Sport horses need small, exact concentrate feeds several times a day, and studs lack the staff to give them. A stud wants a self-driving feeding robot that carries pellets along the aisle, measures out each horse's portion and puts it in the trough. Troughs hang just inside the stall fronts, which are open above them.

The stable is dusty and damp, with straw on level concrete. People and horses pass close by, so one stop control must cut all drives, and staff must then be able to push the robot aside. Pellets are 8 mm thick, 20 mm long and weigh 0.61 kg/L.

The maker is a farm-equipment workshop. It has no money for moulds or dies, and its edge-finishing drum takes pieces up to 300 mm long.

| Need | Target or limit |
|---|---|
| Volume | 10 a year |
| Parts and material | under €14,000 each |
| Feed on board | at least 70 L; up to 50 kg |
| Portion | up to 3 kg, within 10 g |
| Size while travelling | 1.8 m wide, 1.0 m long, 2.2 m high |
| Filling height | at most 1.45 m |
| Empty mass | at most 135 kg |
| Trough rim | 0.6 to 1.2 m high |
| Feed drop | up to 0.6 m beyond the side of the driving base |
| Forward speed | at least 0.7 m/s |
| Running time | 8 h a charge |
| Door tracks | 15 mm high |
| Push at 1.2 m height, any side | 200 N without toppling |
| Force of moving parts on a person or horse | at most 150 N |
| Guarding | ISO 13854 finger gaps (25 mm); ISO 13857 |

---

**Weigh the portion, not the store**

The 10 g limit settles the layout. If I weigh the whole feed store, I need a cell of about 100 kg, and 3,000 divisions of that are 33 g each. So I weigh only the portion, in a small bin on a 10 kg cell: 3.3 g a division. The bin holds 262 × 196.5 × 117 mm = 6.0 L, and 3 kg of pellets take 4.9 L.

The robot is then a driving base with a hopper at the rear, a meter under it, and a mechanism that takes the bin from meter to trough. An auger of 50 mm on a 16 mm core with 40 mm lead moves about 67 mL, or 41 g, a turn. A tenth of a turn is 4 g. An auger 1.4 times as large in every direction would drop 11 g in that tenth. The price is time: at 60 rpm a 3 kg portion takes 73 s.

The hopper is 640 × 378 mm inside and 430 mm high over its throat, which gives 82 L. Its end walls slope only 33 degrees, so the last feed needs a brush. Steeper ends would raise the filling edge and the centre of mass.

**Getting the bin over the trough**

A jointed arm would carry about 6 kg of bin, tip and feed at 1 m, or 59 Nm at its shoulder, and its elbow would swing into the aisle. I choose a mast with a crosswise beam: two straight slides whose drive forces don't grow with reach. A telescopic beam would be narrower, but needs a second set of guides. One 1,350 mm beam with its bin spans 1.56 m, inside the 1.8 m allowed, so cost decides for one piece. It has a drawback: while the bin fills, the beam's tail stands 0.94 m beyond the base on the other side. A sensor must watch that side and have the beam drawn back when anyone comes near.

The bin's pivot travels from 95 to 1,055 mm beside the mast and from 470 to 1,545 mm high. Tipped 140 degrees, the front wall slopes 50 degrees and the lip hangs 197 mm under the pivot.

- **Lift.** I estimate 19 kg moving with a full bin, or 186 N. A 16 × 10 ball screw with a 0.64 Nm servo gives 0.64 × 2π / 0.010 × 0.9 = 362 N. A belt on a 40 mm pulley would ask 6.4 Nm for 320 N, and so a gearhead too. The driver limits force to 320 N, and to 130 N either side of the weight carried. A brake holds the load without power.
- **Reach.** The stepper gives 1 Nm through 3:1 at 90% on a 19.9 mm pitch radius, so it stalls at about 135 N. A motor a fifth stronger could push with 163 N, over the 150 N limit. At full reach the tip and the beam put about 90 Nm on two guide blocks 145 mm apart, some 620 N each, which is little for size 15 guides.
- **Tip.** If all 3 kg slid to the lip, 199 mm from the pivot, the servo would see 5.9 Nm; it is rated for 8.

Three steel bushes stand through the tip arm with 0.5 mm of air, so a knock goes past the load cell into the beam.

**A tall load on a short base**

Castors catch on tracks and straw, so I use four driven 260 mm tyres and steer by skidding. At the mass limit the robot weighs 135 + 50 + 3 = 188 kg. With friction of 0.7, a 480 mm wheelbase and a 636 mm track, turning on the spot asks 1,844 × 0.7 × 0.24 / 0.636 / 2 × 0.13 = 32 Nm a wheel. The 50:1 gearmotors give 32 rated and 60 peak.

I estimate the full centre of mass at 676 mm high and only 116 mm ahead of the rear axle. A rear wheel then carries about 700 N, 48 mm outside its outer bearing. That is 34 Nm. Skidding sideways in a turn adds 0.7 × 700 × 0.13 = 64 Nm, and the 98 Nm together make 125 MPa in the 20 mm C45 axle, under half its yield. But the axle turns under that load, so fatigue at its bearing shoulder and keyseat has to be worked out.

On wheels alone, a 160 kg robot would go over backward at about 152 N, pushed 1.2 m up. So the side plates run out behind in tails with rollers, 240 mm behind the axle and 25 mm off the floor. The robot rocks 6 degrees onto them. They bring the length to 895 mm of the 1,000 allowed. Acceleration is set to 0.5 m/s²; the front wheels would lift at 9.81 × 116 / 676 = 1.7.

**Ten a year, without tooling**

The base is a tub of laser-cut and bent steel, welded and powder coated. Cabinet, mast and beam are sawn slot 8 profile. It needs no welding fixture, and its slots let me align the guides at assembly; that serves the cost limit. Hopper walls, gate, trough, auger and spout are 304 stainless; the hopper's grid and the bin are 5052 aluminium. Bearing seats are turned or milled in 6061. Sensor and camera mounts are printed in PETG. Many small plates are tumbled; several larger ones are to get a milled 0.3 mm edge break where hands reach, not drawn yet.

**Power and leads**

A 25.6 V, 40 Ah lithium iron phosphate battery lies low between the axles and slides out through a hatch between the right wheels. The stop button opens the coil circuit of the contactor that feeds every drive, and the brakes fall in. A held rocker frees the wheel brakes for pushing. Leads reach the carriage through a drag chain. One loose lead goes on to the beam's tip and folds into a tray as the beam draws in.

**Putting it together**

The wheel drives are built on the bench as cassettes and bolted in from outside, so one comes out without opening the tub. Then follow switchgear, battery, deck and cabinet frame. The mast goes on complete with carriage, beam and bin; meter, hopper, electronics, sensors and screens come last. The screw's nut housing and foot block stay loose until the carriage has run to both ends.

**Check against the brief**

None of the changes that I ask for in this text is in the model yet, and each of them holds up its release.

- Volume: met; no piece needs its own mould or die.
- Cost: not costed; the parts must be priced against the €14,000. The one-piece beam, stock profile and four equal wheel drives serve it.
- Feed on board: met, 82 L, 50 kg.
- Portion: 3 kg met; the 10 g is to be tested.
- Size: width and height met, 1.56 m and 1.93 m. The length is about 0.90 m, and to be checked with the bumper on.
- Filling height: met, 1.29 m over the corner guards.
- Mass: to be weighed. I budget 106 kg, but it may come nearer 121, and the bumper, mast screen, beam chain, castor jack, sealed cabinet and any larger battery come on top, with 14 kg left for them all.
- Trough rim: met, 0.27 to 1.35 m at the lip.
- Feed drop: to be checked with the bumper on. At full reach the last pellets fall 0.66 m beyond the tyres, of which the bumper may take 60 mm at the side.
- Speed: met, 60 rpm × 0.817 m = 0.82 m/s.
- Running time: to be tested. 1,024 Wh / 120 W = 8.5 h on a new battery, with little left for ageing: at 80% capacity it lasts 6.8 h. It needs a larger battery or a lower draw.
- Door tracks: to be tested. The rollers keep 17 mm of air with the front wheels on a track, but that tilts the robot 1.8 degrees, and at 2 degrees it stops all its axes. A wider limit for driving must be set.
- Push: to be worked out and tested from each side, empty and full, with the beam out at the top.
- Force: missed. The reach stalls at 135 N and the lift is set to 130 N beyond its load, but a wheel can push with 32 / 0.13 = 246 N and the auger with 7 / 0.025 = 280 N. All four wheels together reach 985 N at rated torque, and can pass that at peak. So a soft bumper round the base must cut the drives at a touch. Beam and bin are hard, and the beam's tail travels 0.56 m outside the tyres: sensors on both sides must stop the wheels before either touches anyone. The bumper's depth has to be worked out, with 105 mm of length left, and so have the sensors' kind, places and range.
- Stop: provided.
- Pushing aside: missed. The brakes release, but turning the full robot scrubs its tyres with 1,844 × 0.7 × 0.24 = 310 Nm, or 620 N half a metre out. It needs a castor jack or the like.
- Dust and damp: not shown. The tub's hatch and switchgear tray have gaskets, but its nose panels need them too. The axis drivers stand in an unsealed cabinet and need a sealed one.
- ISO 13854: not shown. Bin to posts is 25 mm, with nothing over for tolerances. On their 10 mm buffers alone the reach's stops would close to 10, so each buffer stands on a 15 mm spacer, which makes that 25 until the rubber gives. It costs 15 mm of travel at either end. The pulley case passes the left screen at 12 mm. All three need more room or a cover.
- ISO 13857: met at the hopper's grid, 489 mm above the auger where 200 is asked, if its 40 mm squares are cut no larger. Missed at the open spout, where the auger turns only with the bin underneath. A fixed grid must keep hands out of it; its openings and distance have to be worked out, and tested with pellets.

Guarding is missed at the mast too: its front and sides stay open, and the hanging lead can be caught. Force limits and staff training can't keep a horse clear of them. A fixed screen must close the mast up to the beam's path, and a drag chain along the beam must take the lead; both add mass up high, and their shape and fixing have to be worked out.

design.py (build123d, millimetres) builds the pieces and their assembly, and ends with product, the parts list, where each made piece names the folder of its shop programs. Its other words: bodies: what moves as one, the first standing still; joins: how the copies of a body hold; joints: a tree, each at 0 in the pose drawn; stops: copies that meet at the end of a range; loops: pins that close a linkage; couples: gears, screws, belts and cables; rolls: how it runs on the floor; cables: drawn only; order: each copy with the way it comes from, and how far; show: about six seconds of the product at work; along: threaded on before the wire is fixed; carries: the load of its use; yearly: how many are made in a year; spec: the ratings, loads, sizes and flows of such a product; drives: what moves each axis; tools: tool points with their payload. Part 1 of 5:

FILE: design.py
"""Horse stable feeding robot: skid-steer base, hopper with auger, mast, cantilever beam and weighed tipping bin.

x runs across the robot toward the stall, y from the nose to the rear, z up from the floor.
"""

import math
from collections import namedtuple

from build123d import *


def sin(degrees):
    return math.sin(math.radians(degrees))


def cos(degrees):
    return math.cos(math.radians(degrees))


def tan(degrees):
    return math.tan(math.radians(degrees))


def corners(a, b, about=(0, 0)):
    """The four corners of a rectangle of half sizes a and b."""
    return [(about[0] + i * a, about[1] + j * b) for i in (-1, 1) for j in (-1, 1)]


def bolt_circle(d, about=(0, 0)):
    return corners(d / 2 * cos(45), d / 2 * sin(45), about)


# ---------------------------------------------------------------- standard sizes
PITCH = {3: 0.5, 4: 0.7, 5: 0.8, 6: 1, 8: 1.25, 12: 1.75}  # ISO 261 coarse
TAP_DRILL = {3: 2.5, 4: 3.3, 5: 4.2, 6: 5, 8: 6.8}
CLEAR = {3: 3.4, 4: 4.5, 5: 5.5, 6: 6.6, 8: 9}  # ISO 273 medium
SINK = 2.24  # ISO 10642: head over thread diameter
CAP_HEAD = {3: 5.5, 4: 7, 5: 8.5, 6: 10, 8: 13}  # ISO 4762
BUTTON_HEAD = {3: 5.7, 4: 7.6, 5: 9.5, 6: 10.5, 8: 14}  # ISO 7380
BEARINGS = {6000: (10, 26, 8), 6001: (12, 28, 8), 6004: (20, 42, 12), 6805: (25, 37, 7), 6903: (17, 30, 7)}  # ISO 15: bore, outside, width
CLINCH_HOLE = {3: 4.2, 4: 5.4, 5: 6.4}
RIVET_NUT_D = 9
SLOT = 8.2  # slot 8 profiles
SLOTS = {30: (2.2, 16.5, 9), 40: (4.3, 20, 13)}  # series: lip, width inside, depth
FLANGE, PILOT, FLANGE_T, MOTOR_SHAFT = 60, 50, 8, 14  # 60 mm servo and reducer face
FLANGE_HOLES = bolt_circle(70)
RAIL_PITCH = 60
Guide = namedtuple("Guide", "rail_w rail_h seat m block_w block_l body_l height holes")
SIZE_15, SIZE_20 = Guide(15, 15, 9.7, 4, 34, 61, 40, 28, corners(13, 13)), Guide(20, 17.5, 9, 5, 44, 77.5, 50, 30, corners(18, 16))  # ISO 12090
BELT_PITCH, BELT_T, BELT_OVER_TEETH = 5, 2, 3.6  # HTD 5M; its teeth are drawn only in the anchors
TOOTH_W, TOOTH_H = 3, 2.1
LEAD_IN = 0.5
EDGE_BREAK = 0.3  # ISO 13715: on cut edges that a hand meets
# On bent pieces too large to tumble, the free edges that aren't milled are brushed by hand before coating; that is not listed as a step


def pulley_d(teeth):
    return teeth * BELT_PITCH / math.pi - 1.14


# ---------------------------------------------------------------- chassis
HALF, LENGTH = 270, 780
FLOOR, NOSE_TOP, DECK = 85, 188, 268
SLOPE = 28
SLOPE_RUN = (DECK - NOSE_TOP) / tan(SLOPE)
SEAM, BLOCK_HALF, SLIT_ROOT = 210, 82, 182
SIDE_T, NOSE_T, BELLY_T, DECK_T = 4, 2, 1.5, 3
INNER = HALF - SIDE_T
BELLY = FLOOR + BELLY_T
TUBE, TUBE_WALL = 30, 1.5
TUBE_TOP = DECK - DECK_T
TUBE_LENGTH = LENGTH - BELLY_T - SEAM
CROSS_Y = (SEAM + TUBE / 2, 340, LENGTH - BELLY_T - TUBE / 2)
PANEL_X, PANEL_UP, PANEL, PANEL_T = 175, 91, (116, 82), 2
PANEL_HOLES = corners(53, 36)
BUTTON_AT, ROCKER_AT, VOLTMETER_AT, STOP_AT = (-37, 17), (-10, 17), (-23, -17), (29, -6)
CHARGE_AT, DATA_AT, AUX_AT, USB_AT, LAMP_AT = (-34, 14), (0, 17), (36, 17), (26, -18), (-30, -20)
ROCKER_CUT, WINDOW_CUT = (13, 19.2), (44, 24)
PANEL_PLAY = 0.3
DECK_WAY, DECK_WAY_D = (-1, 690), 50
DECK_WAY_R, DECK_WAY_LEADS = 13, {0: 11, 2: 4, 3: 5, 4: 4, 5: 5}  # the leads in six places round it
ROLLER_AT, ROLLER, TAIL_R, TAIL_ROOT = (870, 50), (50, 20), 20, 190  # anti-tip rollers on the side plates' tails, 25 off the floor
ROLLER_BOLT = (10, 25, 13)  # ISO 7379: shoulder, its length, and that of the M8 thread
SWITCH_BOX_AT, SWITCH_BOX_HOLES = (-27, 440), ((-45, 0), (45, 0))

# ---------------------------------------------------------------- wheels and their drives
TYRE_D, TYRE_W, RIM_D, RIM_SEAT = 260, 86, 128, 108
AXLE_Y, AXLE_Z, WHEEL_X = (150, 630), TYRE_D / 2, 318
# Each drive is a cassette, built on the bench and bolted in from outside: gearmotor, housing and axle in one line.
GEARMOTOR_X, GEARMOTOR, GEARMOTOR_PILOT, GEARMOTOR_HOLES = 212, (60, 190), (40, 3), bolt_circle(52)  # 60 mm planetary gearhead's face
GEARMOTOR_SHAFT, GEARMOTOR_KEY = 35, (21, 25, 5, 5)  # DIN 6885 A: middle, length, width, height
GEARMOTOR_SOCKET, GEARMOTOR_PLUG = (8, 7), (14, 10, 14)  # in the end face, off centre, so that left and right leads pass each other; diameter, depth in it and length out of it
HOUSING_D, HOUSING_FLANGE, HOUSING_T, HOUSING_HOLES = 68, 90, 6, bolt_circle(79)
HOUSING_LENGTH = HALF + HOUSING_T - GEARMOTOR_X
DRIVE_BOX_X, DRIVE_BOX_HALF, DRIVE_BOX_TOP, DRIVE_BOX_T = 216, 52, 45, 3  # about the axle
AXLE_COVER = (34, 62, 3)  # bore, outside, thickness
AXLE_X, AXLE_D, AXLE_COLLAR, AXLE_THREAD = 217, 20, 28, 12
AXLE_STEPS = (7, 40, 47, 59, 123, 127, 149)  # inner bearing, collar, shoulder, outer bearing, wheel, relief, thread
AXLE_SOCKET, SOCKET_KEYWAY, KEYWAY_RELIEF = 35, 9.3, (32, 6)  # depth; DIN 6885 keyway from the axis; the hole that its tool runs out in
SLIP, TIGHT, SNUG = 0.03, 0.01, 0.02  # on diameter: a sliding fit, a k5 seat for an inner ring, an N7 seat for an outer one
WHEEL_KEY = (95, 40, 6, 6)  # DIN 6885 A: middle, length, width, height
HUB_FACE, AXLE_WASHER = 24, (13, 30, 6)  # DIN 7349

# ---------------------------------------------------------------- battery and switchgear
# With the robot on its wheels, the battery slides out of a hatch between the right wheels, and the switchgear comes out of the rear wall.
TRAY_T, HATCH_T, GASKET_T = 3, 2, 2  # a gasket is 3 thick before it is squeezed
BATTERY, BATTERY_AT, BATTERY_PAD = (335, 165, 126), (20, 390), 4  # the pad is 6 thick before the strap squeezes it
RUNNER, RUNNER_Y = (20, 10), 62
TRAY_Z = BELLY + RUNNER[1]
TRAY_HALF, TRAY_END, TRAY_TONGUE, TRAY_LIP = 75, -172, (60, 16), 32
TRAY_LIP_HOLES = [(BATTERY_AT[1] + y, TRAY_Z + 20) for y in (-40, 40)]
CATCH_X, CATCH_H, CATCH_T = TRAY_END - 1, 24, 2
STRAP_W, STRAP_X = 60, BATTERY[0] / 2 + 13
STRAP_HOLES = corners(STRAP_X, 18)
HATCH_AT, HATCH_WINDOW, HATCH = (BATTERY_AT[1], 162.5), (178, 141), (208, 155)
HATCH_HOLES = [(HATCH_AT[0] + y, HATCH_AT[1] + z) for y in (-97, 97) for z in (-56, 0, 56)]
GEAR_Z, GEAR_WINDOW, GEAR_TRAY = 162, (470, 116), (510, 146)
GEAR_Y = LENGTH + GASKET_T
GEAR_TRAY_HOLES = [(x, z) for x in (-246, -82, 82, 246) for z in (-66, 66)]
WHEEL_DRIVER_X, WHEEL_DRIVER_HOLES = (-171, 171), corners(52, 32)
CONTACTOR_X, CONTACTOR_HOLES = -82, ((0, -24), (0, 24))
FUSE_BOX_X, FUSE_BOX_HOLES = -8, ((0, -45), (0, 45))
ISOLATOR_X, ISOLATOR, ISOLATOR_HOLES, ISOLATOR_STUD = 78, (68, 54, 34), corners(26, 26), 14  # flange, body and its depth; the M8 studs stand 28 apart
DRAINS = [(x, y) for x in (-245, 0, 245) for y in (30, 270, 520, 750)]

# ---------------------------------------------------------------- cabinet
BAR = 30
FRAME_X, RAIL_Y0 = 240, 180
FRAME_OUT, FRAME_IN = FRAME_X + BAR / 2, FRAME_X - BAR / 2
FRAME_Y0, FRAME_TOP = 586, 830  # ISO 13854: posts and screens stand 25 behind the bin
POST_Y = (FRAME_Y0 + BAR / 2, LENGTH - BAR / 2)
POST_Z, POST_LENGTH = DECK + BAR, FRAME_TOP - DECK - 2 * BAR
BRACKET, BRACKET_HOLE, BRACKET_T = 30, 18, 4
SCREEN_T, SCREEN_Z, SCREEN_TOP = 4, DECK + 2, FRAME_TOP - 2
UPRIGHT_Y = (222, 315)
SCREEN_HOLES = ([(y, DECK + BAR / 2) for y in (280, 520)], *([(y, z) for z in (420, 720)] for y in POST_Y))
REAR_HALF, REAR_HOLE_Z = 300, (340, 550, 750)
SHELF_Y, SHELF_Z, SHELF_T, SHELF_FOOT = (392, FRAME_Y0 - 2, 776), 366, 2, 30  # ISO 13854: its front edge stands over 25 behind the carriage
SHELF_HOLE_X, SHELF_HOLE_Y = FRAME_X, (440, 550)
SHELF_WAY, SHELF_WAY_SIZE, RADIO_WAY, RADIO_WAY_D = (120, 734), (170, 52), (-60, 700), 26
LEAD_TRAY_X, LEAD_TRAY_Y, LEAD_TRAY_T = (-15, FRAME_OUT - 1), (335, 425), 1.5  # front wall and rear edge
LEAD_TRAY_WALL, LEAD_TRAY_LIP, LEAD_TRAY_HOLES = (74, 40), 10, ((30, 415), (190, 415))  # where the front wall starts, and its height
RADIO, RADIO_X = (56, 12, 86), -228
RADIO_HOLE_Z = (390, 435)
DRIVER_Z, DRIVER_PANEL_H, DRIVER_ROOF = 617, 195, 70
DRIVER_PANEL_Y = FRAME_Y0 + BAR
DRIVER_PANEL_HOLES = corners(FRAME_X, 60)
BOARD, BOARD_R, BOARD_X, BOARD_T, BOARD_HOLES, STANDOFF = (130, 90), 3, -140, 1.6, corners(60, 40), 10
BOARD_PLUGS = {"supply": (-48, 33), "stop": (-30, 33), "coil": (-12, 33), "computer": (32, 33),
               "lower": (-46, -33), "upper": (-28, -33), "carriage": (2, -33), "axes": (36, -33)}
HOOD, HOOD_T, HOOD_HOLES = (142, 110, 56), 2, ((-78, 0), (78, 0))  # over the board
AXIS_DRIVER_X, AXIS_DRIVER_HOLES = (-30, 35, 100), ((0, -52), (0, 52))
CONVERTER_X, CONVERTER_HOLES = 170, ((0, -42), (0, 42))
TOP_PLATE_HALF, TOP_PLATE_Y0, TOP_PLATE_T = 205, 566, 5
TOP_PLATE_HOLE_X = (-185, 185)

# ---------------------------------------------------------------- hopper and meter
HOPPER_Y, HOPPER_T = 690, 1.2
MOUTH, THROAT = (320, 189), (70, 40)  # half sizes inside
RIM_FOLD, GUARD_LEG = 26, 60  # the rim is folded inward all round and mitred at the corners
HOPPER_FLANGE_T = 4
GATE_HALF, GATE_T, GATE_GUIDE_T, GATE_PLAY = 80, 1.5, 3, 0.3  # the slide that shuts the hopper off
GATE_TRAVEL, GATE_EAR, GATE_EAR_Y, GATE_GRIP = 83, (8, 12), -40, (110, 18)
GATE_GUIDE_Z = FRAME_TOP + TOP_PLATE_T
GATE_Z = GATE_GUIDE_Z + GATE_GUIDE_T - GATE_PLAY - GATE_T
THROAT_Z = GATE_GUIDE_Z + GATE_GUIDE_T + HOPPER_FLANGE_T
KNEE, RIM = 160, 430  # above the throat
TROUGH_HOLES, HOPPER_HOLES = corners(98, 24), ((-120, -65), (120, -65))
GRID_PITCH, GRID_BAR, GRID_T, GRID_INSET = 46, 6, 4, 7  # on the rim, over the fill; ISO 13857: 40 square at over 200 from the auger
GRID_HOLES = corners(200, MOUTH[1] - 16)
PLAQUE_D, PLAQUE_Y, PLAQUE_Z = 185, 94, 1143
AUGER_Z, AUGER_D, AUGER_CORE, AUGER_LEAD, AUGER_TURNS, FLIGHT = 758, 50, 16, 40, 4, 2  # the flight ends 30 inside the tube, so that it shears past no edge at the outlet
METER_BORE, METER_T, TROUGH_ANGLE = 56, 2, 60  # 3 all round the flight, for the weldment's tolerances
METER_Y0, METER_Y1 = HOPPER_Y - THROAT[1], HOPPER_Y + THROAT[1]
METER_PLATE_T, METER_HOUSING, METER_SEAL = 5, (80, 9), (15, 26, 7)
METER_DRIVE_Y = METER_Y1 + METER_PLATE_T + METER_HOUSING[1]
FLAT_GEAR, FLAT_GEAR_GRIP, FLAT_GEAR_OFFSET, FLAT_GEAR_PILOT = (165, 64, 34), 26, 100, (40, 2)  # hollow-shaft gearhead, inside the cabinet
AUGER_KEY = (31, 25, 5, 5)  # DIN 6885 A: middle behind the trough, length, width, height
# The spout is open, 64 square inside: five times the size of an 8 x 20 pellet. It leans toward the bin's middle, and ends 30 over its brim
SPOUT_Y, SPOUT_R, SPOUT_LEAN, SPOUT_LENGTH = (469, 533), 32, 35, 124
SPOUT_T, SPOUT_FRONT_T, SPOUT_HOLES = 1.5, 4, ((0, -24), (0, 24))
NOSE_BEARING_Y, NOSE_BEARING = SPOUT_Y[0] - SPOUT_FRONT_T, (12, 1, 15)  # flange bearing: bore, and where its inner ring starts and ends
AUGER_WASHER, AUGER_THREAD, AUGER_RELIEF = (8.4, 16, 1.6), (8, 12), (6.2, 2)  # thread and its length, for a lock nut

# ---------------------------------------------------------------- mast and lift
MAST_Y, MAST_W, MAST_D, MAST_TOP = 285, 80, 40, 1710
MAST_FRONT, MAST_REAR = MAST_Y - MAST_D / 2, MAST_Y + MAST_D / 2
MAST_SLOT = 20
FOOT_T, FOOT_X, FOOT_Y = 8, (-75, 160), (212, 355)
MAST_Z = DECK + FOOT_T
FOOT_HOLE_X = (-60, 60, 140)
GUSSET_T, GUSSET_Y, GUSSET_X, GUSSET_TIP = 3, 305, 156, 125
GUSSET_TOP, GUSSET_KNEE = 818, 555
GUSSET_HOLE_Z, GUSSET_HOLE_X, GUSSET_HOLE_Y = (330, 560, 790), (75, 135), 281
LIFT, FILL = (-125, 950), -120  # the bin is filled with the lift at FILL
LEAD_SCREW, SCREW_D, SCREW_LEAD = (MAST_SLOT, 327), 16, 10
FOOT_BLOCK_TOP, FOOT_BLOCK_H, FOOT_BLOCK_D, FOOT_BLOCK_HOLE = 355, 40, 50, 28
FOOT_FLOAT = 1.5  # each way, for the ball screw's foot in its bearing
HEAD_T, BOSS, HEAD_BORE = 24, 2, 23
COVER_D, COVER_BORE, COVER_T, COVER_HOLES = 49, 24, 3, bolt_circle(38, LEAD_SCREW)
LIFT_BUFFER, REACH_BUFFER = (20, 6, 10, 25), (10, 4, 6, 10)  # diameter, thread, stud and height; ISO 13854: the lift's leave 25 for a finger at either end
BUFFER_AT, LIFT_SWITCH_AT = (-12, 343), (-32, 342)
SWITCH_OUT = LIFT_BUFFER[3] - 4  # a lift switch trips 2 before its buffer is met
SCREW_COVER_X, SCREW_COVER_Y, SCREW_COVER_LEGS, SCREW_COVER_T = 52, (306, 350.5), (43, 7), 1.5  # the web's inner face; the legs' outer faces and ends
SCREW_COVER_HOLE_Y, SCREW_COVER_HOLE = (316, 332), 12  # and how far from the faces of foot block and mast head
LIFT_RAIL = MAST_TOP - FOOT_BLOCK_TOP
LIFT_BLOCK_Z, SPACER = (545, 695), (44, 80, 18)
NUT_Z, NUT_HOUSING, NUT_D, NUT_HOLES = 604, (40, 40), 28, bolt_circle(38)  # DIN 69051 nut 16 x 10; the housing's side and height
NUT_ARM = (44, 27, 10)  # width and depth of the housing's arm behind the rail, and the radius at its root
NUT_SCREWS, NUT_FLOAT = corners(13, 6.5, (-MAST_SLOT, 630.5)), 6.2  # M5 in wide holes
UP_MAST, CLIP_Z, CLIP_T = ((64, 313), (64, 324)), (880, 1220, 1560), 4  # where the leads climb the mast
LIFT_LEAD = 12
STACK_H, COUPLING_Z, COUPLING_SCREWS = 70, 14, (22, 47)
STUB_TOP = 31  # where a driven shaft ends in its coupling housing

# ---------------------------------------------------------------- carriage and beam
PLATE_Y, PLATE_T = MAST_REAR + SIZE_20.height + SPACER[2], 10
PLATE_REAR = PLATE_Y + PLATE_T
PLATE_LEFT, PLATE_RIGHT, PLATE_WINDOW = -243, 45, (156, 36)
PLATE_EAR = (86, 30)  # end and height; it carries the tip's lead past the screw cover
BEAM_Y, BEAM_Z, BEAM, BEAM_LENGTH, BEAM_TIP = 390, 595, 40, 1350, 440
BEAM_FRONT, BEAM_REAR, BEAM_TOP = BEAM_Y - BEAM / 2, BEAM_Y + BEAM / 2, BEAM_Z + BEAM / 2
REACH, REACH_SPACER = (-385, 575), (7, 15, 8)  # flats, length and depth of thread; ISO 13854: with its buffer, a spacer leaves 25 for a finger at either end
BEAM_BLOCK_X = (-185, -40)
SADDLE_Z, SADDLE_T, SADDLE_D, SADDLE_X = BEAM_TOP + SIZE_15.height, 15, 45, (-220, -10)
SADDLE_SCREW_X = (-210, -150, -100, -62)
DRIVE_X, DRIVE_Y = -148, 320
REACH_TEETH, REACH_BELT_W, IDLER_D = 25, 20, 60  # 60 is the least that a steel-corded 5M belt bends round on its back
IDLER_X = pulley_d(REACH_TEETH) / 2 + BELT_T + IDLER_D / 2
BELT_AIR = 2  # between the teeth and the beam
IDLER_Y = BEAM_FRONT - BELT_AIR - BELT_OVER_TEETH - IDLER_D / 2 - DRIVE_Y
CASE_HALF, CASE_Z, CASE_FLOOR, CASE_ROOM, LID_T = 95, 566, 12, 34, 14
CASE_H = CASE_FLOOR + CASE_ROOM
CASE_POCKET = 83
LID_FLOAT = 0.5  # over the pulley shaft's upper bearing, whose outer ring slides in the lid
STACK_Z = CASE_Z + CASE_H + LID_T
LID_HOLES, CASE_SCREWS = corners(89, 16, (0, -4)), corners(89, 13, (0, 23))
ANCHOR, ANCHOR_TEETH, ANCHOR_GAP, JACK_UP = (62, 40, 10), 8, 5, 11
CLAMP = (ANCHOR_TEETH * BELT_PITCH, ANCHOR[1], 5)
CLAMP_CHANNEL = (REACH_BELT_W + 0.4, 1)
CLAMP_HOLES, ANCHOR_SCREW = corners(2 * BELT_PITCH, 15, (CLAMP[0] / 2, 0)), 51
END_PLATE_T = 6
NOTCH_X, NOTCH_HALF = BEAM_TIP - ANCHOR_GAP - ANCHOR[0] + REACH[0] - REACH_BUFFER[3] - REACH_SPACER[1], 22
REACH_SWITCH_X, REACH_SWITCH_Z = (-205, -70), 557

# ---------------------------------------------------------------- weighing tip and bin
PIVOT_X, BIN_TILT, TIP = 480, 15, (-5, 155)  # at the stop the bin's front wall slopes 50 degrees
CELL, CELL_X, CELL_HOLES, CELL_SPACER = (130, 25, 22), 262, (8, 23), 4
CELL_BRACKET_T, CELL_BRACKET_X, CELL_BRACKET_Z, CELL_BRACKET_HOLE = 5, (248, 365, 446), 535, 340
CELL_SEAT, CELL_SEAT_HOLES, CELL_SEAT_FLOAT = (60, 20, 40), (257, 298), 7.5  # M6 in wide holes
ARM_Y, ARM_T, ARM_H, ARM_TAIL_T, ARM_TAIL_H = BEAM_REAR, 25, 50, 18, 75
ARM_REAR = ARM_Y + ARM_T
CELL_Y, CELL_Z = ARM_REAR - ARM_TAIL_T / 2, BEAM_Z + ARM_H / 2
ARM_X = (CELL_X + CELL[0] - 30 - PIVOT_X, -31, 38)  # about the pivot: tail, step and nose
ARM_BORE, ARM_SHOULDER = 26, 2
# Three flanged bushes are pressed into the bracket and stand through the arm with a gap on every side, so that a knock from any side goes past the load cell
OVERLOADS, OVERLOAD_GAP = ((424, BEAM_Z), (424, 560), (377, 560)), 0.5
BUSH_D, BUSH_FLANGE, BUSH_WASHER, ARM_WEB = 12, (18, 1.5), (6.4, 18, 1.5), 7
BUSH_SPIGOT, BUSH_PRESS = (10, 4.5), 0.04  # in a reamed hole
SERVO, SERVO_HOLES, SERVO_SHAFT = (56, 44), corners(22, 18), 10
HUB_D, HUB_Y, HUB_T, HUB_HOLES = 90, 2, 4, corners(10, 37)
STOP_R, STOP_PIN = 28, 8
BIN_X, BIN_Z, BIN_W, BIN_T = (-116, 149), (-66, 132), 120, 1.5  # about the pivot; 6 L to the brim, for a portion of 5 L
BIN_Y = ARM_REAR + HUB_Y + HUB_T
P_CLIP_T, FOOT_CLIP_X, CARRIAGE_CLIPS, BEAM_CLIP_X = 1.5, 110, ((-70, 514), (66, 665)), 280
TIP_LEAD, CELL_LEAD = 8, 6
SPLITTER_X, SPLITTER, SPLITTER_AT = 400, (44, 14, 16), (8, -12)  # its screw under the beam; its size, and its middle from that screw

# ---------------------------------------------------------------- drag chain
LINK, LINK_H, LINK_W, CHAIN_Y = 47, 30, 44, 236
CHAIN_START, CHAIN_LEAN, CHAIN_RISE = (12, 565), 1, 13
CHAIN_ARCH = (9, 35, 33, 20, 34, 21, 27, 1)  # turn at each pin over the arch
CHAIN_KINK, CHAIN_FALL = 13, 12
LINKS = CHAIN_RISE + len(CHAIN_ARCH) + CHAIN_FALL
FIXED_LINKS = CHAIN_RISE - 2  # these lie in the channel at every height
CHANNEL_Z, CHANNEL_X, CHANNEL_Y0, CHANNEL_T = (500, 1565), 32, 206, 2
CHANNEL_HOLE_Z = (535, 585, 635, 1445, 1495, 1545)
ANCHOR_HOLES = corners(6, 9, (-32, 0))
CHAIN_SHELF_Z, CHAIN_BRACKET_T = 515, 3
CHAIN_BRACKET_HOLES, CHAIN_END_HOLES = ((-98, 537), (-58, 537)), corners(22, 11)
PLUG_BOX_AT, PLUG_BOX, PLUG_BOX_HOLES = (-98, 266), (30, 100, 38), ((0, -38), (0, 38))
LEAD_PLUG, LEAD_PLUGS = (16, 12, 46), (((-117, 272, 597), 16), ((-40, 196, 721), 35))  # foot and lean, on the carriage and beside the chain


def chain_pins(turns):
    """Each pin's place (x, z) and the heading of the link that starts there."""
    pins, heading = [CHAIN_START], 90
    headings = []
    for turn in turns:
        heading += turn
        headings.append(heading)
        pins.append((pins[-1][0] + LINK * cos(heading), pins[-1][1] + LINK * sin(heading)))
    return pins, headings


def chain_turns(rolled=0, kink=CHAIN_KINK):
    """The turn at each pin once the arch has rolled so many links up the channel."""
    return [CHAIN_LEAN, *[0] * (CHAIN_RISE + rolled - 1), *CHAIN_ARCH, kink, *[0] * (CHAIN_FALL - rolled - 1)]


PINS, HEADINGS = chain_pins(chain_turns())
CHAIN_END = PINS[-1]

# ---------------------------------------------------------------- sensors on the nose
NOSE_RAIL_Y, NOSE_RAIL_HOLE_Y = (8, 208), (45, 120)
COMPUTER, COMPUTER_Y, COMPUTER_PLATE_T = (104, 124, 84), 82, 4
COMPUTER_EARS = corners(58, 40)
COMPUTER_Z = DECK + BAR + COMPUTER_PLATE_T
MOUNT_Z, MOUNT_H, MOUNT_T, MOUNT_HOLES = COMPUTER_Z + COMPUTER[2], 99, 6, corners(44, 45)
LIDAR_Y, LIDAR_HOLES = -32, corners(24, 18)
IMU_Y, IMU_HOLES = 26, ((-24, 0), (24, 0))
CAMERA, CAMERA_Y, CAMERA_FOOT_H, CAMERA_HOLES, CAMERA_FOOT_HOLE = (62, 40, 46), 196, 34, ((-7, 0), (7, 0)), 30
CAMERA_GRIP, CAMERA_TAB = 8, 10

# ---------------------------------------------------------------- features
X, Y, Z = Vector(1, 0, 0), Vector(0, 1, 0), Vector(0, 0, 1)
ADD, CUT, KEEP = Mode.ADD, Mode.SUBTRACT, Mode.INTERSECT
CENTRE = [(0, 0)]


def across(axis, at):
    """The sketch plane square to an axis: (y, z) across X, (x, z) across Y, (x, y) across Z."""
    return {"X": Plane.YZ.offset(at), "Y": Plane.XZ.offset(-at), "Z": Plane.XY.offset(at)}[axis]


def point(axis, spot, at):
    return across(axis, at).from_local_coords(tuple(spot))


def push(sketch, axis, span, mode=ADD):
    extrude(sketch.sketch, amount=span[1] - span[0], dir=point(axis, (0, 0), 1), mode=mode)


def block(x, y, z, mode=ADD):
    with Locations((sum(x) / 2, sum(y) / 2, sum(z) / 2)):
        Box(abs(x[1] - x[0]), abs(y[1] - y[0]), abs(z[1] - z[0]), mode=mode)


def rod(d, span, spots=CENTRE, axis="Z", mode=ADD):
    with BuildSketch(across(axis, span[0])) as sketch, Locations(*spots):
        Circle(d / 2)
    push(sketch, axis, span, mode)


def holes(d, span, spots=CENTRE, axis="Z"):
    rod(d, span, spots, axis, CUT)


def pad(size, span, spots=CENTRE, axis="Z", r=0, mode=ADD):
    with BuildSketch(across(axis, span[0])) as sketch, Locations(*spots):
        if 2 * r >= min(size):
            SlotOverall(max(size), min(size), rotation=90 * (size[1] > size[0]))
        elif r:
            RectangleRounded(*size, r)
        else:
            Rectangle(*size)
    push(sketch, axis, span, mode)


def outline(points):
    """A polygon whose points are (u, v), or (u, v, radius) where the corner is round."""
    with BuildSketch() as sketch:
        Polygon(*(p[:2] for p in points), align=None)
        for u, v, radius in (p for p in points if len(p) == 3):
            fillet(sketch.vertices().sort_by_distance((u, v, 0))[0], radius)
    return sketch.sketch


def prism(points, span, axis="Z", mode=ADD):
    extrude(across(axis, span[0]) * outline(points), amount=span[1] - span[0], dir=point(axis, (0, 0), 1), mode=mode)


def turned(profile, mode=ADD):
    """A profile of (radius, z) revolved about Z."""
    revolve(Plane.XZ * outline(profile), Axis.Z, mode=mode)


def folded(line, t, r, span, axis):
    """Bent sheet: line is one face, the metal lies to its left, r is the inner radius or one for each bend."""
    points = [Vector(p) for p in line]
    ways = [(b - a).normalized() for a, b in zip(points, points[1:])]
    lefts = [Vector(-w.Y, w.X) for w in ways]
    near, far = [line[0]], [tuple(points[0] + lefts[0] * t)[:2]]
    for k, p in enumerate(points[1:-1]):
        inner = r[k] if isinstance(r, tuple) else r
        leftward = ways[k].cross(ways[k + 1]).Z > 0
        q = p + (lefts[k] + lefts[k + 1]) * (t / (1 + lefts[k].dot(lefts[k + 1])))
        near.append((p.X, p.Y, inner + t * leftward))
        far.append((q.X, q.Y, inner + t * (not leftward)))
    prism([*near, line[-1], tuple(points[-1] + lefts[-1] * t)[:2], *far[::-1]], span, axis)


def sunk(profile, spots, axis, face, into):
    """Holes of a turned profile (radius, depth) that enter a face along +axis (into = 1) or -axis."""
    with BuildPart() as tool:
        turned(profile)
    way = point(axis, (0, 0), into)
    add([Location(Plane(point(axis, spot, face), z_dir=way)) * tool.part for spot in spots], mode=CUT)


def tap_drill_depth(m, depth):
    return depth + 2 * PITCH[m]


def tapped(m, depth, spots, axis, face, into):
    """Blind tapped holes, with the tap drill's run-out and point."""
    r, end = TAP_DRILL[m] / 2, tap_drill_depth(m, depth)
    sunk([(0, 0), (m / 2, 0), (m / 2, depth), (r, depth), (r, end), (0, end + r / tan(59))], spots, axis, face, into)


def countersunk(m, depth, spots, axis, face, into):
    r, head = CLEAR[m] / 2, SINK * m / 2
    sunk([(0, 0), (head, 0), (r, head - r), (r, depth), (0, depth)], spots, axis, face, into)


def seat(d, depth, spots, axis, face, into):
    """A flat-bottomed bore with a lead-in."""
    sunk([(0, 0), (d / 2 + LEAD_IN, 0), (d / 2, LEAD_IN), (d / 2, depth), (0, depth)], spots, axis, face, into)


def shifted(spots, about):
    return [(u + about[0], v + about[1]) for u, v in spots]


def on(at, way=Z, x=None):
    """The place whose origin is at and whose z points along way."""
    return Location(Plane(Vector(at), z_dir=way) if x is None else Plane(Vector(at), x_dir=x, z_dir=way))


def slope_plane(side):
    return Plane((side * PANEL_X, PANEL_UP * cos(SLOPE), NOSE_TOP + PANEL_UP * sin(SLOPE)), X, (0, -sin(SLOPE), cos(SLOPE)))


# ================================================================ chassis
def side_plate():
    y, z = ROLLER_AT
    prism([(0, FLOOR, 2), (LENGTH, FLOOR, 10), (y - 10, z - TAIL_R, 15), (y + TAIL_R, z - TAIL_R, 15), (y + TAIL_R, z + 10, 15), (LENGTH, TAIL_ROOT, 10), (LENGTH, DECK, 2),
           (SLOPE_RUN, DECK, 4), (0, NOSE_TOP, 4)], (0, SIDE_T), "X")
    holes(8.2, (0, SIDE_T), [ROLLER_AT], "X")
    for y in AXLE_Y:
        holes(HOUSING_D + 0.3, (0, SIDE_T), [(y, AXLE_Z)], "X")
        holes(5, (0, SIDE_T), shifted(HOUSING_HOLES, (y, AXLE_Z)), "X")


def make_side_plate():
    with BuildPart() as plate:
        side_plate()
    return plate.part


def make_hatch_side_plate():
    with BuildPart() as plate:
        side_plate()
        pad(HATCH_WINDOW, (0, SIDE_T), [HATCH_AT], "X", 4, CUT)
        holes(5, (0, SIDE_T), HATCH_HOLES, "X")
    return plate.part


def make_nose():
    with BuildPart() as nose:
        block((-INNER, INNER), (0, NOSE_T), (FLOOR, SLIT_ROOT))
        for span in ((-INNER, -BLOCK_HALF - 0.2), (BLOCK_HALF + 0.2, INNER)):
            folded([(SEAM, DECK), (SLOPE_RUN, DECK), (0, NOSE_TOP), (0, SLIT_ROOT)], NOSE_T, NOSE_T, span, "X")
        middle = BLOCK_HALF - NOSE_T - 0.2
        folded([(SEAM, DECK), (0, DECK), (0, SLIT_ROOT)], NOSE_T, NOSE_T, (-middle, middle), "X")
        for side in (-1, 1):
            with BuildSketch(slope_plane(side)):
                RectangleRounded(PANEL[0] - 14, PANEL[1] - 14, 8)
                with Locations(*PANEL_HOLES):
                    Circle(CLINCH_HOLE[3] / 2)
            extrude(amount=-NOSE_T, mode=CUT)
        holes(CLINCH_HOLE[5], (DECK - NOSE_T, DECK), [(0, y) for y in NOSE_RAIL_HOLE_Y])
    return nose.part


def make_nose_cheek():
    with BuildPart() as cheek:
        prism([(0, SLIT_ROOT), (12, SLIT_ROOT), (130, 244, 10), (SEAM, 244), (SEAM, DECK), (0, DECK, 2 * NOSE_T)], (0, NOSE_T), "X")
    return cheek.part


def make_belly():
    wall = (LENGTH - BELLY_T, LENGTH)
    with BuildPart() as belly:
        folded([(NOSE_T, FLOOR), (LENGTH, FLOOR), (LENGTH, TUBE_TOP)], BELLY_T, BELLY_T, (-INNER, INNER), "X")
        pad(GEAR_WINDOW, wall, [(0, GEAR_Z)], "Y", 4, CUT)
        holes(CLINCH_HOLE[5], wall, shifted(GEAR_TRAY_HOLES, (0, GEAR_Z)), "Y")
        holes(8, (FLOOR, BELLY), DRAINS)
    return belly.part


def make_battery_runner():
    with BuildPart() as runner:
        pad(RUNNER, (-INNER, INNER), axis="X", r=2 * TUBE_WALL)
        pad([side - 2 * TUBE_WALL for side in RUNNER], (-INNER, INNER), axis="X", r=TUBE_WALL, mode=CUT)
        holes(4, (0, RUNNER[1]))  # vent
    return runner.part


def make_tray_catch():
    """Stands between the runners and takes the battery tray's tongue."""
    with BuildPart() as catch:
        pad((2 * RUNNER_Y - RUNNER[0], CATCH_H), (-CATCH_T, 0), [(0, CATCH_H / 2)], "X", 2)
        pad((TRAY_TONGUE[0] + 0.6, TRAY_T + 0.6), (-CATCH_T, 0), [(0, RUNNER[1] + TRAY_T / 2)], "X", mode=CUT)
    return catch.part


def make_battery_tray():
    """Its tongue goes into the catch, and its lip is screwed to the hatch."""
    lip, (wide, long) = HALF + GASKET_T, TRAY_TONGUE
    tongue = [(TRAY_END, wide / 2), (TRAY_END - long / 2, wide / 2), (TRAY_END - long, wide / 2 - 5)]
    with BuildPart() as tray:
        folded([(TRAY_END, 0), (lip, 0), (lip, TRAY_LIP)], TRAY_T, TRAY_T, (-TRAY_HALF, TRAY_HALF), "Y")
        prism(tongue + [(x, -y) for x, y in tongue[::-1]], (0, TRAY_T))
        holes(CLEAR[5], (0, TRAY_T), shifted(STRAP_HOLES, (BATTERY_AT[0], 0)))
        holes(CLINCH_HOLE[5], (lip - TRAY_T, lip), shifted(TRAY_LIP_HOLES, (-BATTERY_AT[1], -TRAY_Z)), "X")
    return tray.part


def make_hatch():
    with BuildPart() as hatch:
        pad(HATCH, (0, HATCH_T), [HATCH_AT], "X", 6)
        holes(CLEAR[5], (0, HATCH_T), [*HATCH_HOLES, *TRAY_LIP_HOLES], "X")
    return hatch.part


GEAR = (*(("Wheel driver", x, WHEEL_DRIVER_HOLES) for x in WHEEL_DRIVER_X), ("Contactor", CONTACTOR_X, CONTACTOR_HOLES), ("Fuse box", FUSE_BOX_X, FUSE_BOX_HOLES))


def make_switchgear_tray():
    """Stands upright in the rear wall, so that no water lies on it; z = 0 is its inner face."""
    with BuildPart() as tray:
        pad(GEAR_TRAY, (-TRAY_T, 0), r=6)
        holes(CLEAR[5], (-TRAY_T, 0), GEAR_TRAY_HOLES)
        holes(CLEAR[4], (-TRAY_T, 0), [spot for _, x, spots in GEAR for spot in shifted(spots, (x, 0))])
        holes(ISOLATOR[1] + 1, (-TRAY_T, 0), [(ISOLATOR_X, 0)])
        holes(CLINCH_HOLE[4], (-TRAY_T, 0), shifted(ISOLATOR_HOLES, (ISOLATOR_X, 0)))
    return tray.part


def tube(length):
    pad((TUBE, TUBE), (-length / 2, length / 2), axis="X", r=2 * TUBE_WALL)
    pad((TUBE - 2 * TUBE_WALL,) * 2, (-length / 2, length / 2), axis="X", r=TUBE_WALL, mode=CUT)


def make_long_tube():
    with BuildPart() as part:
        tube(TUBE_LENGTH)
        holes(4, (-TUBE / 2, 0))  # vent
    return part.part


CROSS_LENGTH = 2 * (INNER - TUBE)
DECK_BRACKET_X = FRAME_IN - BRACKET_HOLE
CROSS_NUT_X = (-DECK_BRACKET_X, *FOOT_HOLE_X, DECK_BRACKET_X)


def make_cross_tube():
    with BuildPart() as part:
        tube(CROSS_LENGTH)
        holes(RIVET_NUT_D, (0, TUBE / 2), [(x, 0) for x in CROSS_NUT_X])
    return part.part


def make_drive_box():
    """Holds a cassette's inner end, and reaches across to the side plate; its origin is on the axle."""
    half, depth = DRIVE_BOX_HALF, INNER - DRIVE_BOX_X
    with BuildPart() as box:
        folded([(depth, half), (0, half), (0, -half), (depth, -half)], DRIVE_BOX_T, DRIVE_BOX_T, (BELLY - AXLE_Z, DRIVE_BOX_TOP), "Z")
        holes(HOUSING_D + 0.3, (0, DRIVE_BOX_T), axis="X")
        pad((16, 12), (-half, half), [(depth / 2 + 4, BELLY - AXLE_Z)], "Y", 4, CUT)  # drains
    return box.part


def make_deck():
    with BuildPart() as deck:
        block((-INNER + 0.5, INNER - 0.5), (SEAM + 1, LENGTH), (0, DECK_T))
        holes(CLEAR[6], (0, DECK_T), [(x, y) for x in CROSS_NUT_X for y in CROSS_Y])
        holes(DECK_WAY_D, (0, DECK_T), [DECK_WAY])
        holes(CLINCH_HOLE[4], (0, DECK_T), shifted(SWITCH_BOX_HOLES, SWITCH_BOX_AT))
    return deck.part


def nose_panel():
    pad(PANEL, (0, PANEL_T), r=5)
    holes(CLEAR[3], (0, PANEL_T), PANEL_HOLES)


def make_switch_panel():
    with BuildPart() as panel:
        nose_panel()
        holes(22 + PANEL_PLAY, (0, PANEL_T), [STOP_AT])  # IEC 60947-5-1 D22
        holes(16 + PANEL_PLAY, (0, PANEL_T), [BUTTON_AT])
        pad(ROCKER_CUT, (0, PANEL_T), [ROCKER_AT], mode=CUT)
        pad(WINDOW_CUT, (0, PANEL_T), [VOLTMETER_AT], mode=CUT)
    return panel.part


def make_socket_panel():
    with BuildPart() as panel:
        nose_panel()
        holes(22 + PANEL_PLAY, (0, PANEL_T), [CHARGE_AT])
        holes(16 + PANEL_PLAY, (0, PANEL_T), [DATA_AT, AUX_AT, LAMP_AT])
        pad(WINDOW_CUT, (0, PANEL_T), [USB_AT], mode=CUT)
    return panel.part


def make_battery_strap():
    x, y, top = BATTERY[0] / 2 + 1, BATTERY[1] / 2 + 1, BATTERY_PAD + BATTERY[2]
    with BuildPart() as strap:
        folded([(-STRAP_X - 9, 0), (-x, 0), (-x, top), (x, top), (x, 0), (STRAP_X + 9, 0)], BELLY_T, BELLY_T, (-STRAP_W / 2, STRAP_W / 2), "Y")
        folded([(-y, top - 25), (-y, top), (y, top), (y, top - 25)], BELLY_T, BELLY_T, (-STRAP_W / 2, STRAP_W / 2), "X")
        holes(CLINCH_HOLE[5], (0, BELLY_T), STRAP_HOLES)
    return strap.part


# ================================================================ wheel drives
def bearing_housing_profile():
    """z = 0 takes the gearhead's face and pilot; then the 6805 bearing, free to slide, and the 6004 against its shoulder."""
    r, flange, c, end = HOUSING_D / 2, HOUSING_FLANGE / 2, LEAD_IN, HOUSING_LENGTH
    pilot, small, big = GEARMOTOR_PILOT[0] / 2, (BEARINGS[6805][1] + SLIP) / 2, (BEARINGS[6004][1] + SLIP) / 2
    shoulder, step = end - BEARINGS[6004][2], GEARMOTOR_PILOT[1] + 1
    return [(pilot + c, 0), (r - 1, 0), (r, 1), (r, end - HOUSING_T), (flange - c, end - HOUSING_T), (flange, end - HOUSING_T + c), (flange, end - c), (flange - c, end),
            (big + c, end), (big, end - c), (big, shoulder), (small + c, shoulder), (small, shoulder - c), (small, step), (pilot, step), (pilot, c)]


def make_bearing_housing():
    with BuildPart() as housing:
        turned(bearing_housing_profile())
        holes(CLEAR[5], (0, HOUSING_LENGTH), [*HOUSING_HOLES, *GEARMOTOR_HOLES])
    return housing.part


def make_axle_cover():
    """Holds the outer bearing against its shoulder."""
    bore, outside, t = AXLE_COVER
    with BuildPart() as cover:
        rod(outside, (0, t))
        holes(bore, (0, t))
        holes(CLEAR[5], (0, t), GEARMOTOR_HOLES)
    return cover.part


def axle_profile():
    a, b, c, d, e, f, end = AXLE_STEPS
    inner, collar, r, slip, thread, relief = (BEARINGS[6805][0] + TIGHT) / 2, AXLE_COLLAR / 2, (AXLE_D + TIGHT) / 2, (AXLE_D - SLIP) / 2, AXLE_THREAD / 2, 4.7
    return [(0, 0), (inner - LEAD_IN, 0), (inner, LEAD_IN), (inner, a), (collar, a), (collar, b), (inner, b + 1.5), (inner, c), (r, c), (r, d), (slip, d + 1),
            (slip, e - 1), (slip - 1, e), (relief, e), (relief, f), (thread, f), (thread, end - 1.5), (thread - 1.5, end), (0, end)]


def keyseat_floor(key, shaft):
    return shaft / 2 - (key[3] + 1) / 2


def keyseat(key, shaft):
    middle, length, width, _ = key
    pad((width, length), (keyseat_floor(key, shaft), shaft), [(0, middle)], "Y", width / 2, CUT)


def make_axle():
    """The gearhead's keyed shaft slides into its inner end."""
    width, (run_out, relief) = GEARMOTOR_KEY[2], KEYWAY_RELIEF
    with BuildPart() as axle:
        turned(axle_profile())
        seat(MOTOR_SHAFT + SLIP, AXLE_SOCKET, CENTRE, "Z", 0, 1)
        holes(relief, (0, AXLE_COLLAR), [(0, run_out)], "X")
        block((0, SOCKET_KEYWAY), (-width / 2, width / 2), (0, run_out), CUT)
        keyseat(WHEEL_KEY, AXLE_D)
    return axle.part


# ================================================================ slotted profiles
def slot_points(series):
    """One slot in the face at v = series / 2, from right to left."""
    lip, width, depth = SLOTS[series]
    h, w = series / 2, width / 2
    half = [(SLOT / 2 + 0.5, h), (SLOT / 2, h - 0.5), (SLOT / 2, h - lip), (w, h - lip), (w, h - lip - 2.6), (SLOT / 2, h - depth)]
    return half + [(-u, v) for u, v in half[::-1]]


def ring_points(d, about=(0, 0), count=24):
    return [(about[0] + d / 2 * cos(360 * k / count), about[1] + d / 2 * sin(360 * k / count)) for k in range(count)]


def profile_section(series, cells=1):
    """Outline, voids and core centres of a slot 8 profile of one or two square cells."""
    h = series / 2
    cores = [(series * (k - (cells - 1) / 2), 0) for k in range(cells)]
    rim = []
    for quarter, on_face in enumerate((cores[::-1], cores[:1], cores, cores[-1:])):
        turn = lambda points, core: shifted([(u * cos(90 * quarter) - v * sin(90 * quarter), u * sin(90 * quarter) + v * cos(90 * quarter)) for u, v in points], core)
        for core in on_face:
            rim += turn(slot_points(series), core)
        rim += turn([(1.5 - h, h), (0.4 - h, h - 0.4), (-h, h - 1.5)], on_face[-1])
    side = series / 8
    voids = [[(u + i * side / 2, v + j * side / 2) for i, j in ((-1, -1), (1, -1), (1, 1), (-1, 1))] for u, v in corners(h * cells - side / 2 - 1.6, h - side / 2 - 1.6)]
    if cells == 2:
        half = [(8, 18), (8, 12.2), (14.5, 5.2), (14.5, -5.2), (8, -12.2), (8, -18)]
        voids.append(half + [(-u, -v) for u, v in half])
    return rim, voids, cores


def profile(series, length, cells=1):
    rim, voids, cores = profile_section(series, cells)
    with BuildSketch() as section:
        Polygon(*rim, align=None)
        for void in voids:
            Polygon(*void, align=None, mode=CUT)
        with Locations(*cores):
            Circle(TAP_DRILL[8] / 2, mode=CUT)
    extrude(section.sketch, amount=length, dir=Z)
    return cores


CORE_THREAD = 24
DECK_RAIL, TOP_RAIL, CROSS_RAIL = LENGTH - RAIL_Y0, LENGTH - FRAME_Y0, 2 * FRAME_IN
NOSE_RAIL = NOSE_RAIL_Y[1] - NOSE_RAIL_Y[0]
POST_HEAD_ROOM = (14, 11)  # counterbore in deck rail and top rail, which seats a post's screw on the profile's core


def make_post():
    with BuildPart() as post:
        profile(30, POST_LENGTH)
        holes(8, (0, CORE_THREAD))
        holes(8, (POST_LENGTH - CORE_THREAD, POST_LENGTH))
    return post.part


def make_deck_rail():
    with BuildPart() as rail:
        profile(30, DECK_RAIL)
        spots = [(0, y - RAIL_Y0) for y in POST_Y]
        holes(CLEAR[8], (-BAR / 2, BAR / 2), spots, "Y")
        holes(POST_HEAD_ROOM[0], (BAR / 2 - POST_HEAD_ROOM[1], BAR / 2), spots, "Y")
    return rail.part


def make_top_rail():
    with BuildPart() as rail:
        profile(30, TOP_RAIL)
        spots = [(0, y - FRAME_Y0) for y in POST_Y]
        holes(CLEAR[8], (-BAR / 2, BAR / 2), spots, "Y")
        holes(POST_HEAD_ROOM[0], (-BAR / 2, POST_HEAD_ROOM[1] - BAR / 2), spots, "Y")
    return rail.part


def make_cross_rail():
    with BuildPart() as rail:
        profile(30, CROSS_RAIL)
    return rail.part


def make_nose_rail():
    with BuildPart() as rail:
        profile(30, NOSE_RAIL)
        holes(CLEAR[5], (-BAR / 2, BAR / 2), [(0, y - NOSE_RAIL_Y[0]) for y in NOSE_RAIL_HOLE_Y], "Y")
    return rail.part


def make_mast():
    length = MAST_TOP - MAST_Z
    with BuildPart() as mast:
        cores = profile(40, length, 2)
        holes(8, (0, CORE_THREAD), cores)
        holes(8, (length - CORE_THREAD, length), cores)
    return mast.part


def make_beam():
    with BuildPart() as beam:
        profile(40, BEAM_LENGTH)
        holes(8, (0, CORE_THREAD))
        holes(8, (BEAM_LENGTH - CORE_THREAD, BEAM_LENGTH))
    return beam.part


def rail_holes(length):
    count = int((length - 30) // RAIL_PITCH) + 1
    return [((k - (count - 1) / 2) * RAIL_PITCH, 0) for k in range(count)]


STRIP_HALF = [(4, 4), (4, 0), (7.5, 0), (7.5, -2.4), (5, -5)]  # groove bar for slot 8; its neck centres the rail on the slot

STRIP_SECTION = STRIP_HALF + [(-u, v) for u, v in STRIP_HALF[::-1]]


def nut_strip(length, guide):
    with BuildPart() as strip:
        prism(STRIP_SECTION, (-length / 2, length / 2), "X")
        holes(guide.m, (STRIP_HALF[-1][1], STRIP_HALF[0][1]), rail_holes(length))
    return strip.part


def make_mast_nut_strip():
    return nut_strip(LIFT_RAIL, SIZE_20)


def make_beam_nut_strip():
    return nut_strip(BEAM_LENGTH, SIZE_15)


# ================================================================ cabinet
def make_side_screen():
    sill = DECK + BAR + 2
    with BuildPart() as screen:
        prism([(UPRIGHT_Y[0], SCREEN_Z), (LENGTH, SCREEN_Z), (LENGTH, SCREEN_TOP), (FRAME_Y0, SCREEN_TOP), (FRAME_Y0, sill, 6), (UPRIGHT_Y[1], sill, 6),
               (UPRIGHT_Y[1], SCREEN_TOP, 3), (UPRIGHT_Y[0], SCREEN_TOP, 3)], (0, SCREEN_T), "X")
        holes(CLEAR[5], (0, SCREEN_T), [spot for row in SCREEN_HOLES for spot in row], "X")
    return screen.part


def make_rear_screen():
    with BuildPart() as screen:
        pad((2 * REAR_HALF, SCREEN_TOP - SCREEN_Z), (0, SCREEN_T), [(0, (SCREEN_TOP + SCREEN_Z) / 2)], "Y", 3)
        holes(CLEAR[5], (0, SCREEN_T), [(x, z) for x in (-FRAME_X, FRAME_X) for z in REAR_HOLE_Z], "Y")
    return screen.part


def make_shelf():
    x, tail, top = FRAME_OUT - 1, FRAME_IN - 3, SHELF_Z - POST_Z
    with BuildPart() as shelf:
        folded([(SHELF_FOOT - x, 0), (-x, 0), (-x, top), (x, top), (x, 0), (x - SHELF_FOOT, 0)][::-1], SHELF_T, SHELF_T, SHELF_Y[:2], "Y")
        folded([(SHELF_Y[2], top - 25), (SHELF_Y[2], top), (SHELF_Y[1], top)], SHELF_T, SHELF_T, (-tail, tail), "X")
        spots = [(side * SHELF_HOLE_X, y) for side in (-1, 1) for y in SHELF_HOLE_Y]
        holes(CLEAR[5], (0, SHELF_T), spots)
        holes(10, (top - SHELF_T, top), spots)  # for the screw and its driver
        pad(SHELF_WAY_SIZE, (top - SHELF_T, top), [SHELF_WAY], r=SHELF_WAY_SIZE[1] / 2, mode=CUT)
        holes(RADIO_WAY_D, (top - SHELF_T, top), [RADIO_WAY])
        holes(CLINCH_HOLE[4], (top - SHELF_T, top), LEAD_TRAY_HOLES)
    return shelf.part


def make_lead_tray():
    """Takes the slack of the tip's lead as the beam draws in, ahead of the shelf and away from the bin.
    It is folded over the shelf's edge, and its open end lies just under the side screen's plastic sill."""
    t, (front, rear), (start, high), top = LEAD_TRAY_T, LEAD_TRAY_Y, LEAD_TRAY_WALL, SHELF_Z - POST_Z
    with BuildPart() as tray:
        folded([(front + 5, 0), (SHELF_Y[0] - t, 0), (SHELF_Y[0] - t, top), (rear, top)], t, t, LEAD_TRAY_X, "X")
        folded([(front - LEAD_TRAY_LIP, high - t), (front, high - t), (front, 0), (front + 5, 0)], t, t, (start, LEAD_TRAY_X[1]), "X")
        holes(CLEAR[4], (top, top + t), LEAD_TRAY_HOLES)
    return tray.part


def make_driver_panel():
    h, t = DRIVER_PANEL_H / 2, SHELF_T
    with BuildPart() as panel:
        folded([(DRIVER_ROOF, h), (0, h), (0, -h), (16, -h)], t, t, (2 - FRAME_IN, FRAME_IN - 2), "X")
        block((1 - FRAME_OUT, FRAME_OUT - 1), (0, t), (8 - h, h - 8))
        holes(CLEAR[5], (0, t), DRIVER_PANEL_HOLES, "Y")
        holes(CLINCH_HOLE[3], (0, t), shifted(BOARD_HOLES, (BOARD_X, 0)), "Y")
        holes(CLINCH_HOLE[4], (0, t), shifted(HOOD_HOLES, (BOARD_X, 0)), "Y")
        holes(CLEAR[4], (0, t), [*(p for x in AXIS_DRIVER_X for p in shifted(AXIS_DRIVER_HOLES, (x, 0))), *shifted(CONVERTER_HOLES, (CONVERTER_X, 0))], "Y")
    return panel.part


def make_controller_board():
    with BuildPart() as board:
        pad(BOARD, (0, BOARD_T), r=BOARD_R)
        holes(3.2, (0, BOARD_T), BOARD_HOLES)
    return board.part


def make_board_hood():
    """Keeps drips and falling dust off the board; it is open underneath, where the leads come in."""
    x, z, depth, t, ear = HOOD[0] / 2, HOOD[1] / 2, HOOD[2], HOOD_T, HOOD_HOLES[1][0] + 6
    with BuildPart() as hood:
        prism([(-x, 0), (x, 0), (x, depth, 4), (-x, depth, 4)], (-z, z))
        block((-ear, ear), (0, 2 * t), (-10, z))
        prism([(t - x, 0), (x - t, 0), (x - t, depth - t, 2), (t - x, depth - t, 2)], (-z, z - t), mode=CUT)
        holes(CLEAR[4], (0, 2 * t), HOOD_HOLES, "Y")
    return hood.part


def make_top_plate():
    with BuildPart() as plate:
        pad((2 * TOP_PLATE_HALF, LENGTH - TOP_PLATE_Y0), (0, TOP_PLATE_T), [(0, (TOP_PLATE_Y0 + LENGTH) / 2 - HOPPER_Y)], r=4)
        pad((2 * THROAT[0], 2 * THROAT[1]), (0, TOP_PLATE_T), r=4, mode=CUT)
        holes(CLEAR[6], (0, TOP_PLATE_T), [*TROUGH_HOLES, *HOPPER_HOLES, *((x, y - HOPPER_Y) for x in TOP_PLATE_HOLE_X for y in POST_Y)])
    return plate.part


# ================================================================ hopper
WALL_RELIEF = 2.5


def hopper_wall(out, along):
    """One wall, facing -y. out and along say which half size stands across it and which along it; walls meet edge to edge inside, for an outside weld."""
    run, gap, relief = MOUTH[out] - THROAT[out], 0.1, WALL_RELIEF
    slant, angle = math.hypot(run, KNEE), math.degrees(math.atan2(KNEE, run))
    down = Vector(0, cos(angle), -sin(angle))
    face = Plane((0, -MOUTH[out], KNEE), X, Vector(0, -sin(angle), -cos(angle)))
    half = lambda s: MOUTH[along] - (MOUTH[along] - THROAT[along]) * s / slant - gap
    end, fold = slant - HOPPER_T / tan(angle), MOUTH[along] - HOPPER_T - gap
    with BuildPart() as wall:
        block((-half(0), half(0)), (-MOUTH[out] - HOPPER_T, -MOUTH[out]), (KNEE + relief, RIM - relief))
        folded([(-MOUTH[out], RIM - relief), (-MOUTH[out], RIM - HOPPER_T), (RIM_FOLD - MOUTH[out], RIM - HOPPER_T)], HOPPER_T, HOPPER_T, (-fold, fold), "X")
        for side in (-1, 1):  # the rim's mitres
            prism([(side * fold, HOPPER_T - MOUTH[out]), (side * fold, RIM_FOLD - MOUTH[out]), (side * (fold + HOPPER_T - RIM_FOLD), RIM_FOLD - MOUTH[out])], (RIM - HOPPER_T, RIM), mode=CUT)
        folded([(down.Y * relief - MOUTH[out], KNEE + down.Z * relief), (-MOUTH[out], KNEE), (-MOUTH[out], KNEE + relief)], HOPPER_T, HOPPER_T, (-half(relief), half(relief)), "X")
        way = face.y_dir.dot(down)
        with BuildSketch(face):
            Polygon(*[(side * half(s), way * s) for side, s in ((-1, relief), (1, relief), (1, end), (-1, end))], align=None)
        extrude(amount=HOPPER_T, dir=face.z_dir)
        if out:
            holes(RIVET_NUT_D, (RIM - HOPPER_T, RIM), [spot for spot in GRID_HOLES if spot[1] < 0])
    return wall.part


def make_hopper_long_wall():
    return hopper_wall(1, 0)


def make_hopper_short_wall():
    return hopper_wall(0, 1)


FLANGE_HALF, FLANGE_Y = 135, (-100, 75)


def make_hopper_flange():
    with BuildPart() as flange:
        pad((2 * FLANGE_HALF, FLANGE_Y[1] - FLANGE_Y[0]), (0, HOPPER_FLANGE_T), [(0, sum(FLANGE_Y) / 2)], r=8)
        pad((2 * THROAT[0], 2 * THROAT[1]), (0, HOPPER_FLANGE_T), r=2, mode=CUT)
        holes(CLEAR[6], (0, HOPPER_FLANGE_T), [*TROUGH_HOLES, *HOPPER_HOLES])
    return flange.part


def make_gate():
    """Pushed in, its window lies over the throat; pulled to the rear, it shuts the hopper off for cleaning the meter."""
    grip, lip = GATE_GRIP
    with BuildPart() as gate:
        folded([(-THROAT[1] - GATE_TRAVEL - 2, 0), (grip, 0), (grip, lip)], GATE_T, GATE_T, (-GATE_HALF, GATE_HALF), "X")
        pad((2 * (GATE_HALF + GATE_EAR[0]), GATE_EAR[1]), (0, GATE_T), [(0, GATE_EAR_Y)])
        pad((2 * THROAT[0], 2 * THROAT[1]), (0, GATE_T), r=2, mode=CUT)
    return gate.part


def make_gate_guide():
    """The ends of its notch stop the gate's ear."""
    x, notch, (front, rear) = GATE_HALF + GATE_PLAY, GATE_HALF + GATE_EAR[0] + 1, FLANGE_Y
    start, end = GATE_EAR_Y - GATE_EAR[1] / 2, GATE_EAR_Y + GATE_EAR[1] / 2 + GATE_TRAVEL
    with BuildPart() as guide:
        prism([(x, front, 2), (FLANGE_HALF, front, 8), (FLANGE_HALF, rear, 8), (x, rear, 2), (x, end), (notch, end, 1), (notch, start, 1), (x, start)], (0, GATE_GUIDE_T))
        holes(CLEAR[6], (0, GATE_GUIDE_T), [spot for spot in (*TROUGH_HOLES, *HOPPER_HOLES) if spot[0] > 0])
    return guide.part


def make_hopper_grid():
    with BuildPart() as grid:
        with BuildSketch():
            RectangleRounded(*(2 * (half - GRID_INSET) for half in MOUTH), 6)
            with GridLocations(GRID_PITCH, GRID_PITCH, 13, 7):
                Rectangle(GRID_PITCH - GRID_BAR, GRID_PITCH - GRID_BAR, mode=CUT)
        extrude(amount=GRID_T)
        holes(CLEAR[6], (0, GRID_T), GRID_HOLES)
    return grid.part


def make_plaque():
    with BuildPart() as plaque:
        rod(PLAQUE_D, (0, SCREEN_T))
    return plaque.part


def make_corner_guard():
    """Caps the folded rim on the aisle side, where two walls meet; the origin is the rim's outer corner."""
    leg, skin, inward, (low, high) = GUARD_LEG, 5, GRID_INSET, (-17, 14)
    with BuildPart() as guard:
        prism([(-skin, -skin, 6), (leg, -skin, 2), (leg, inward, 2), (inward, inward, 3), (inward, leg, 2), (-skin, leg, 2)], (low, high))
        chamfer(guard.faces().sort_by(Axis.Z)[-1].edges(), 1.5)
        block((0, leg), (0, leg), (low, 0), CUT)
    return guard.part


# ================================================================ meter
METER_TOP = FRAME_TOP - AUGER_Z
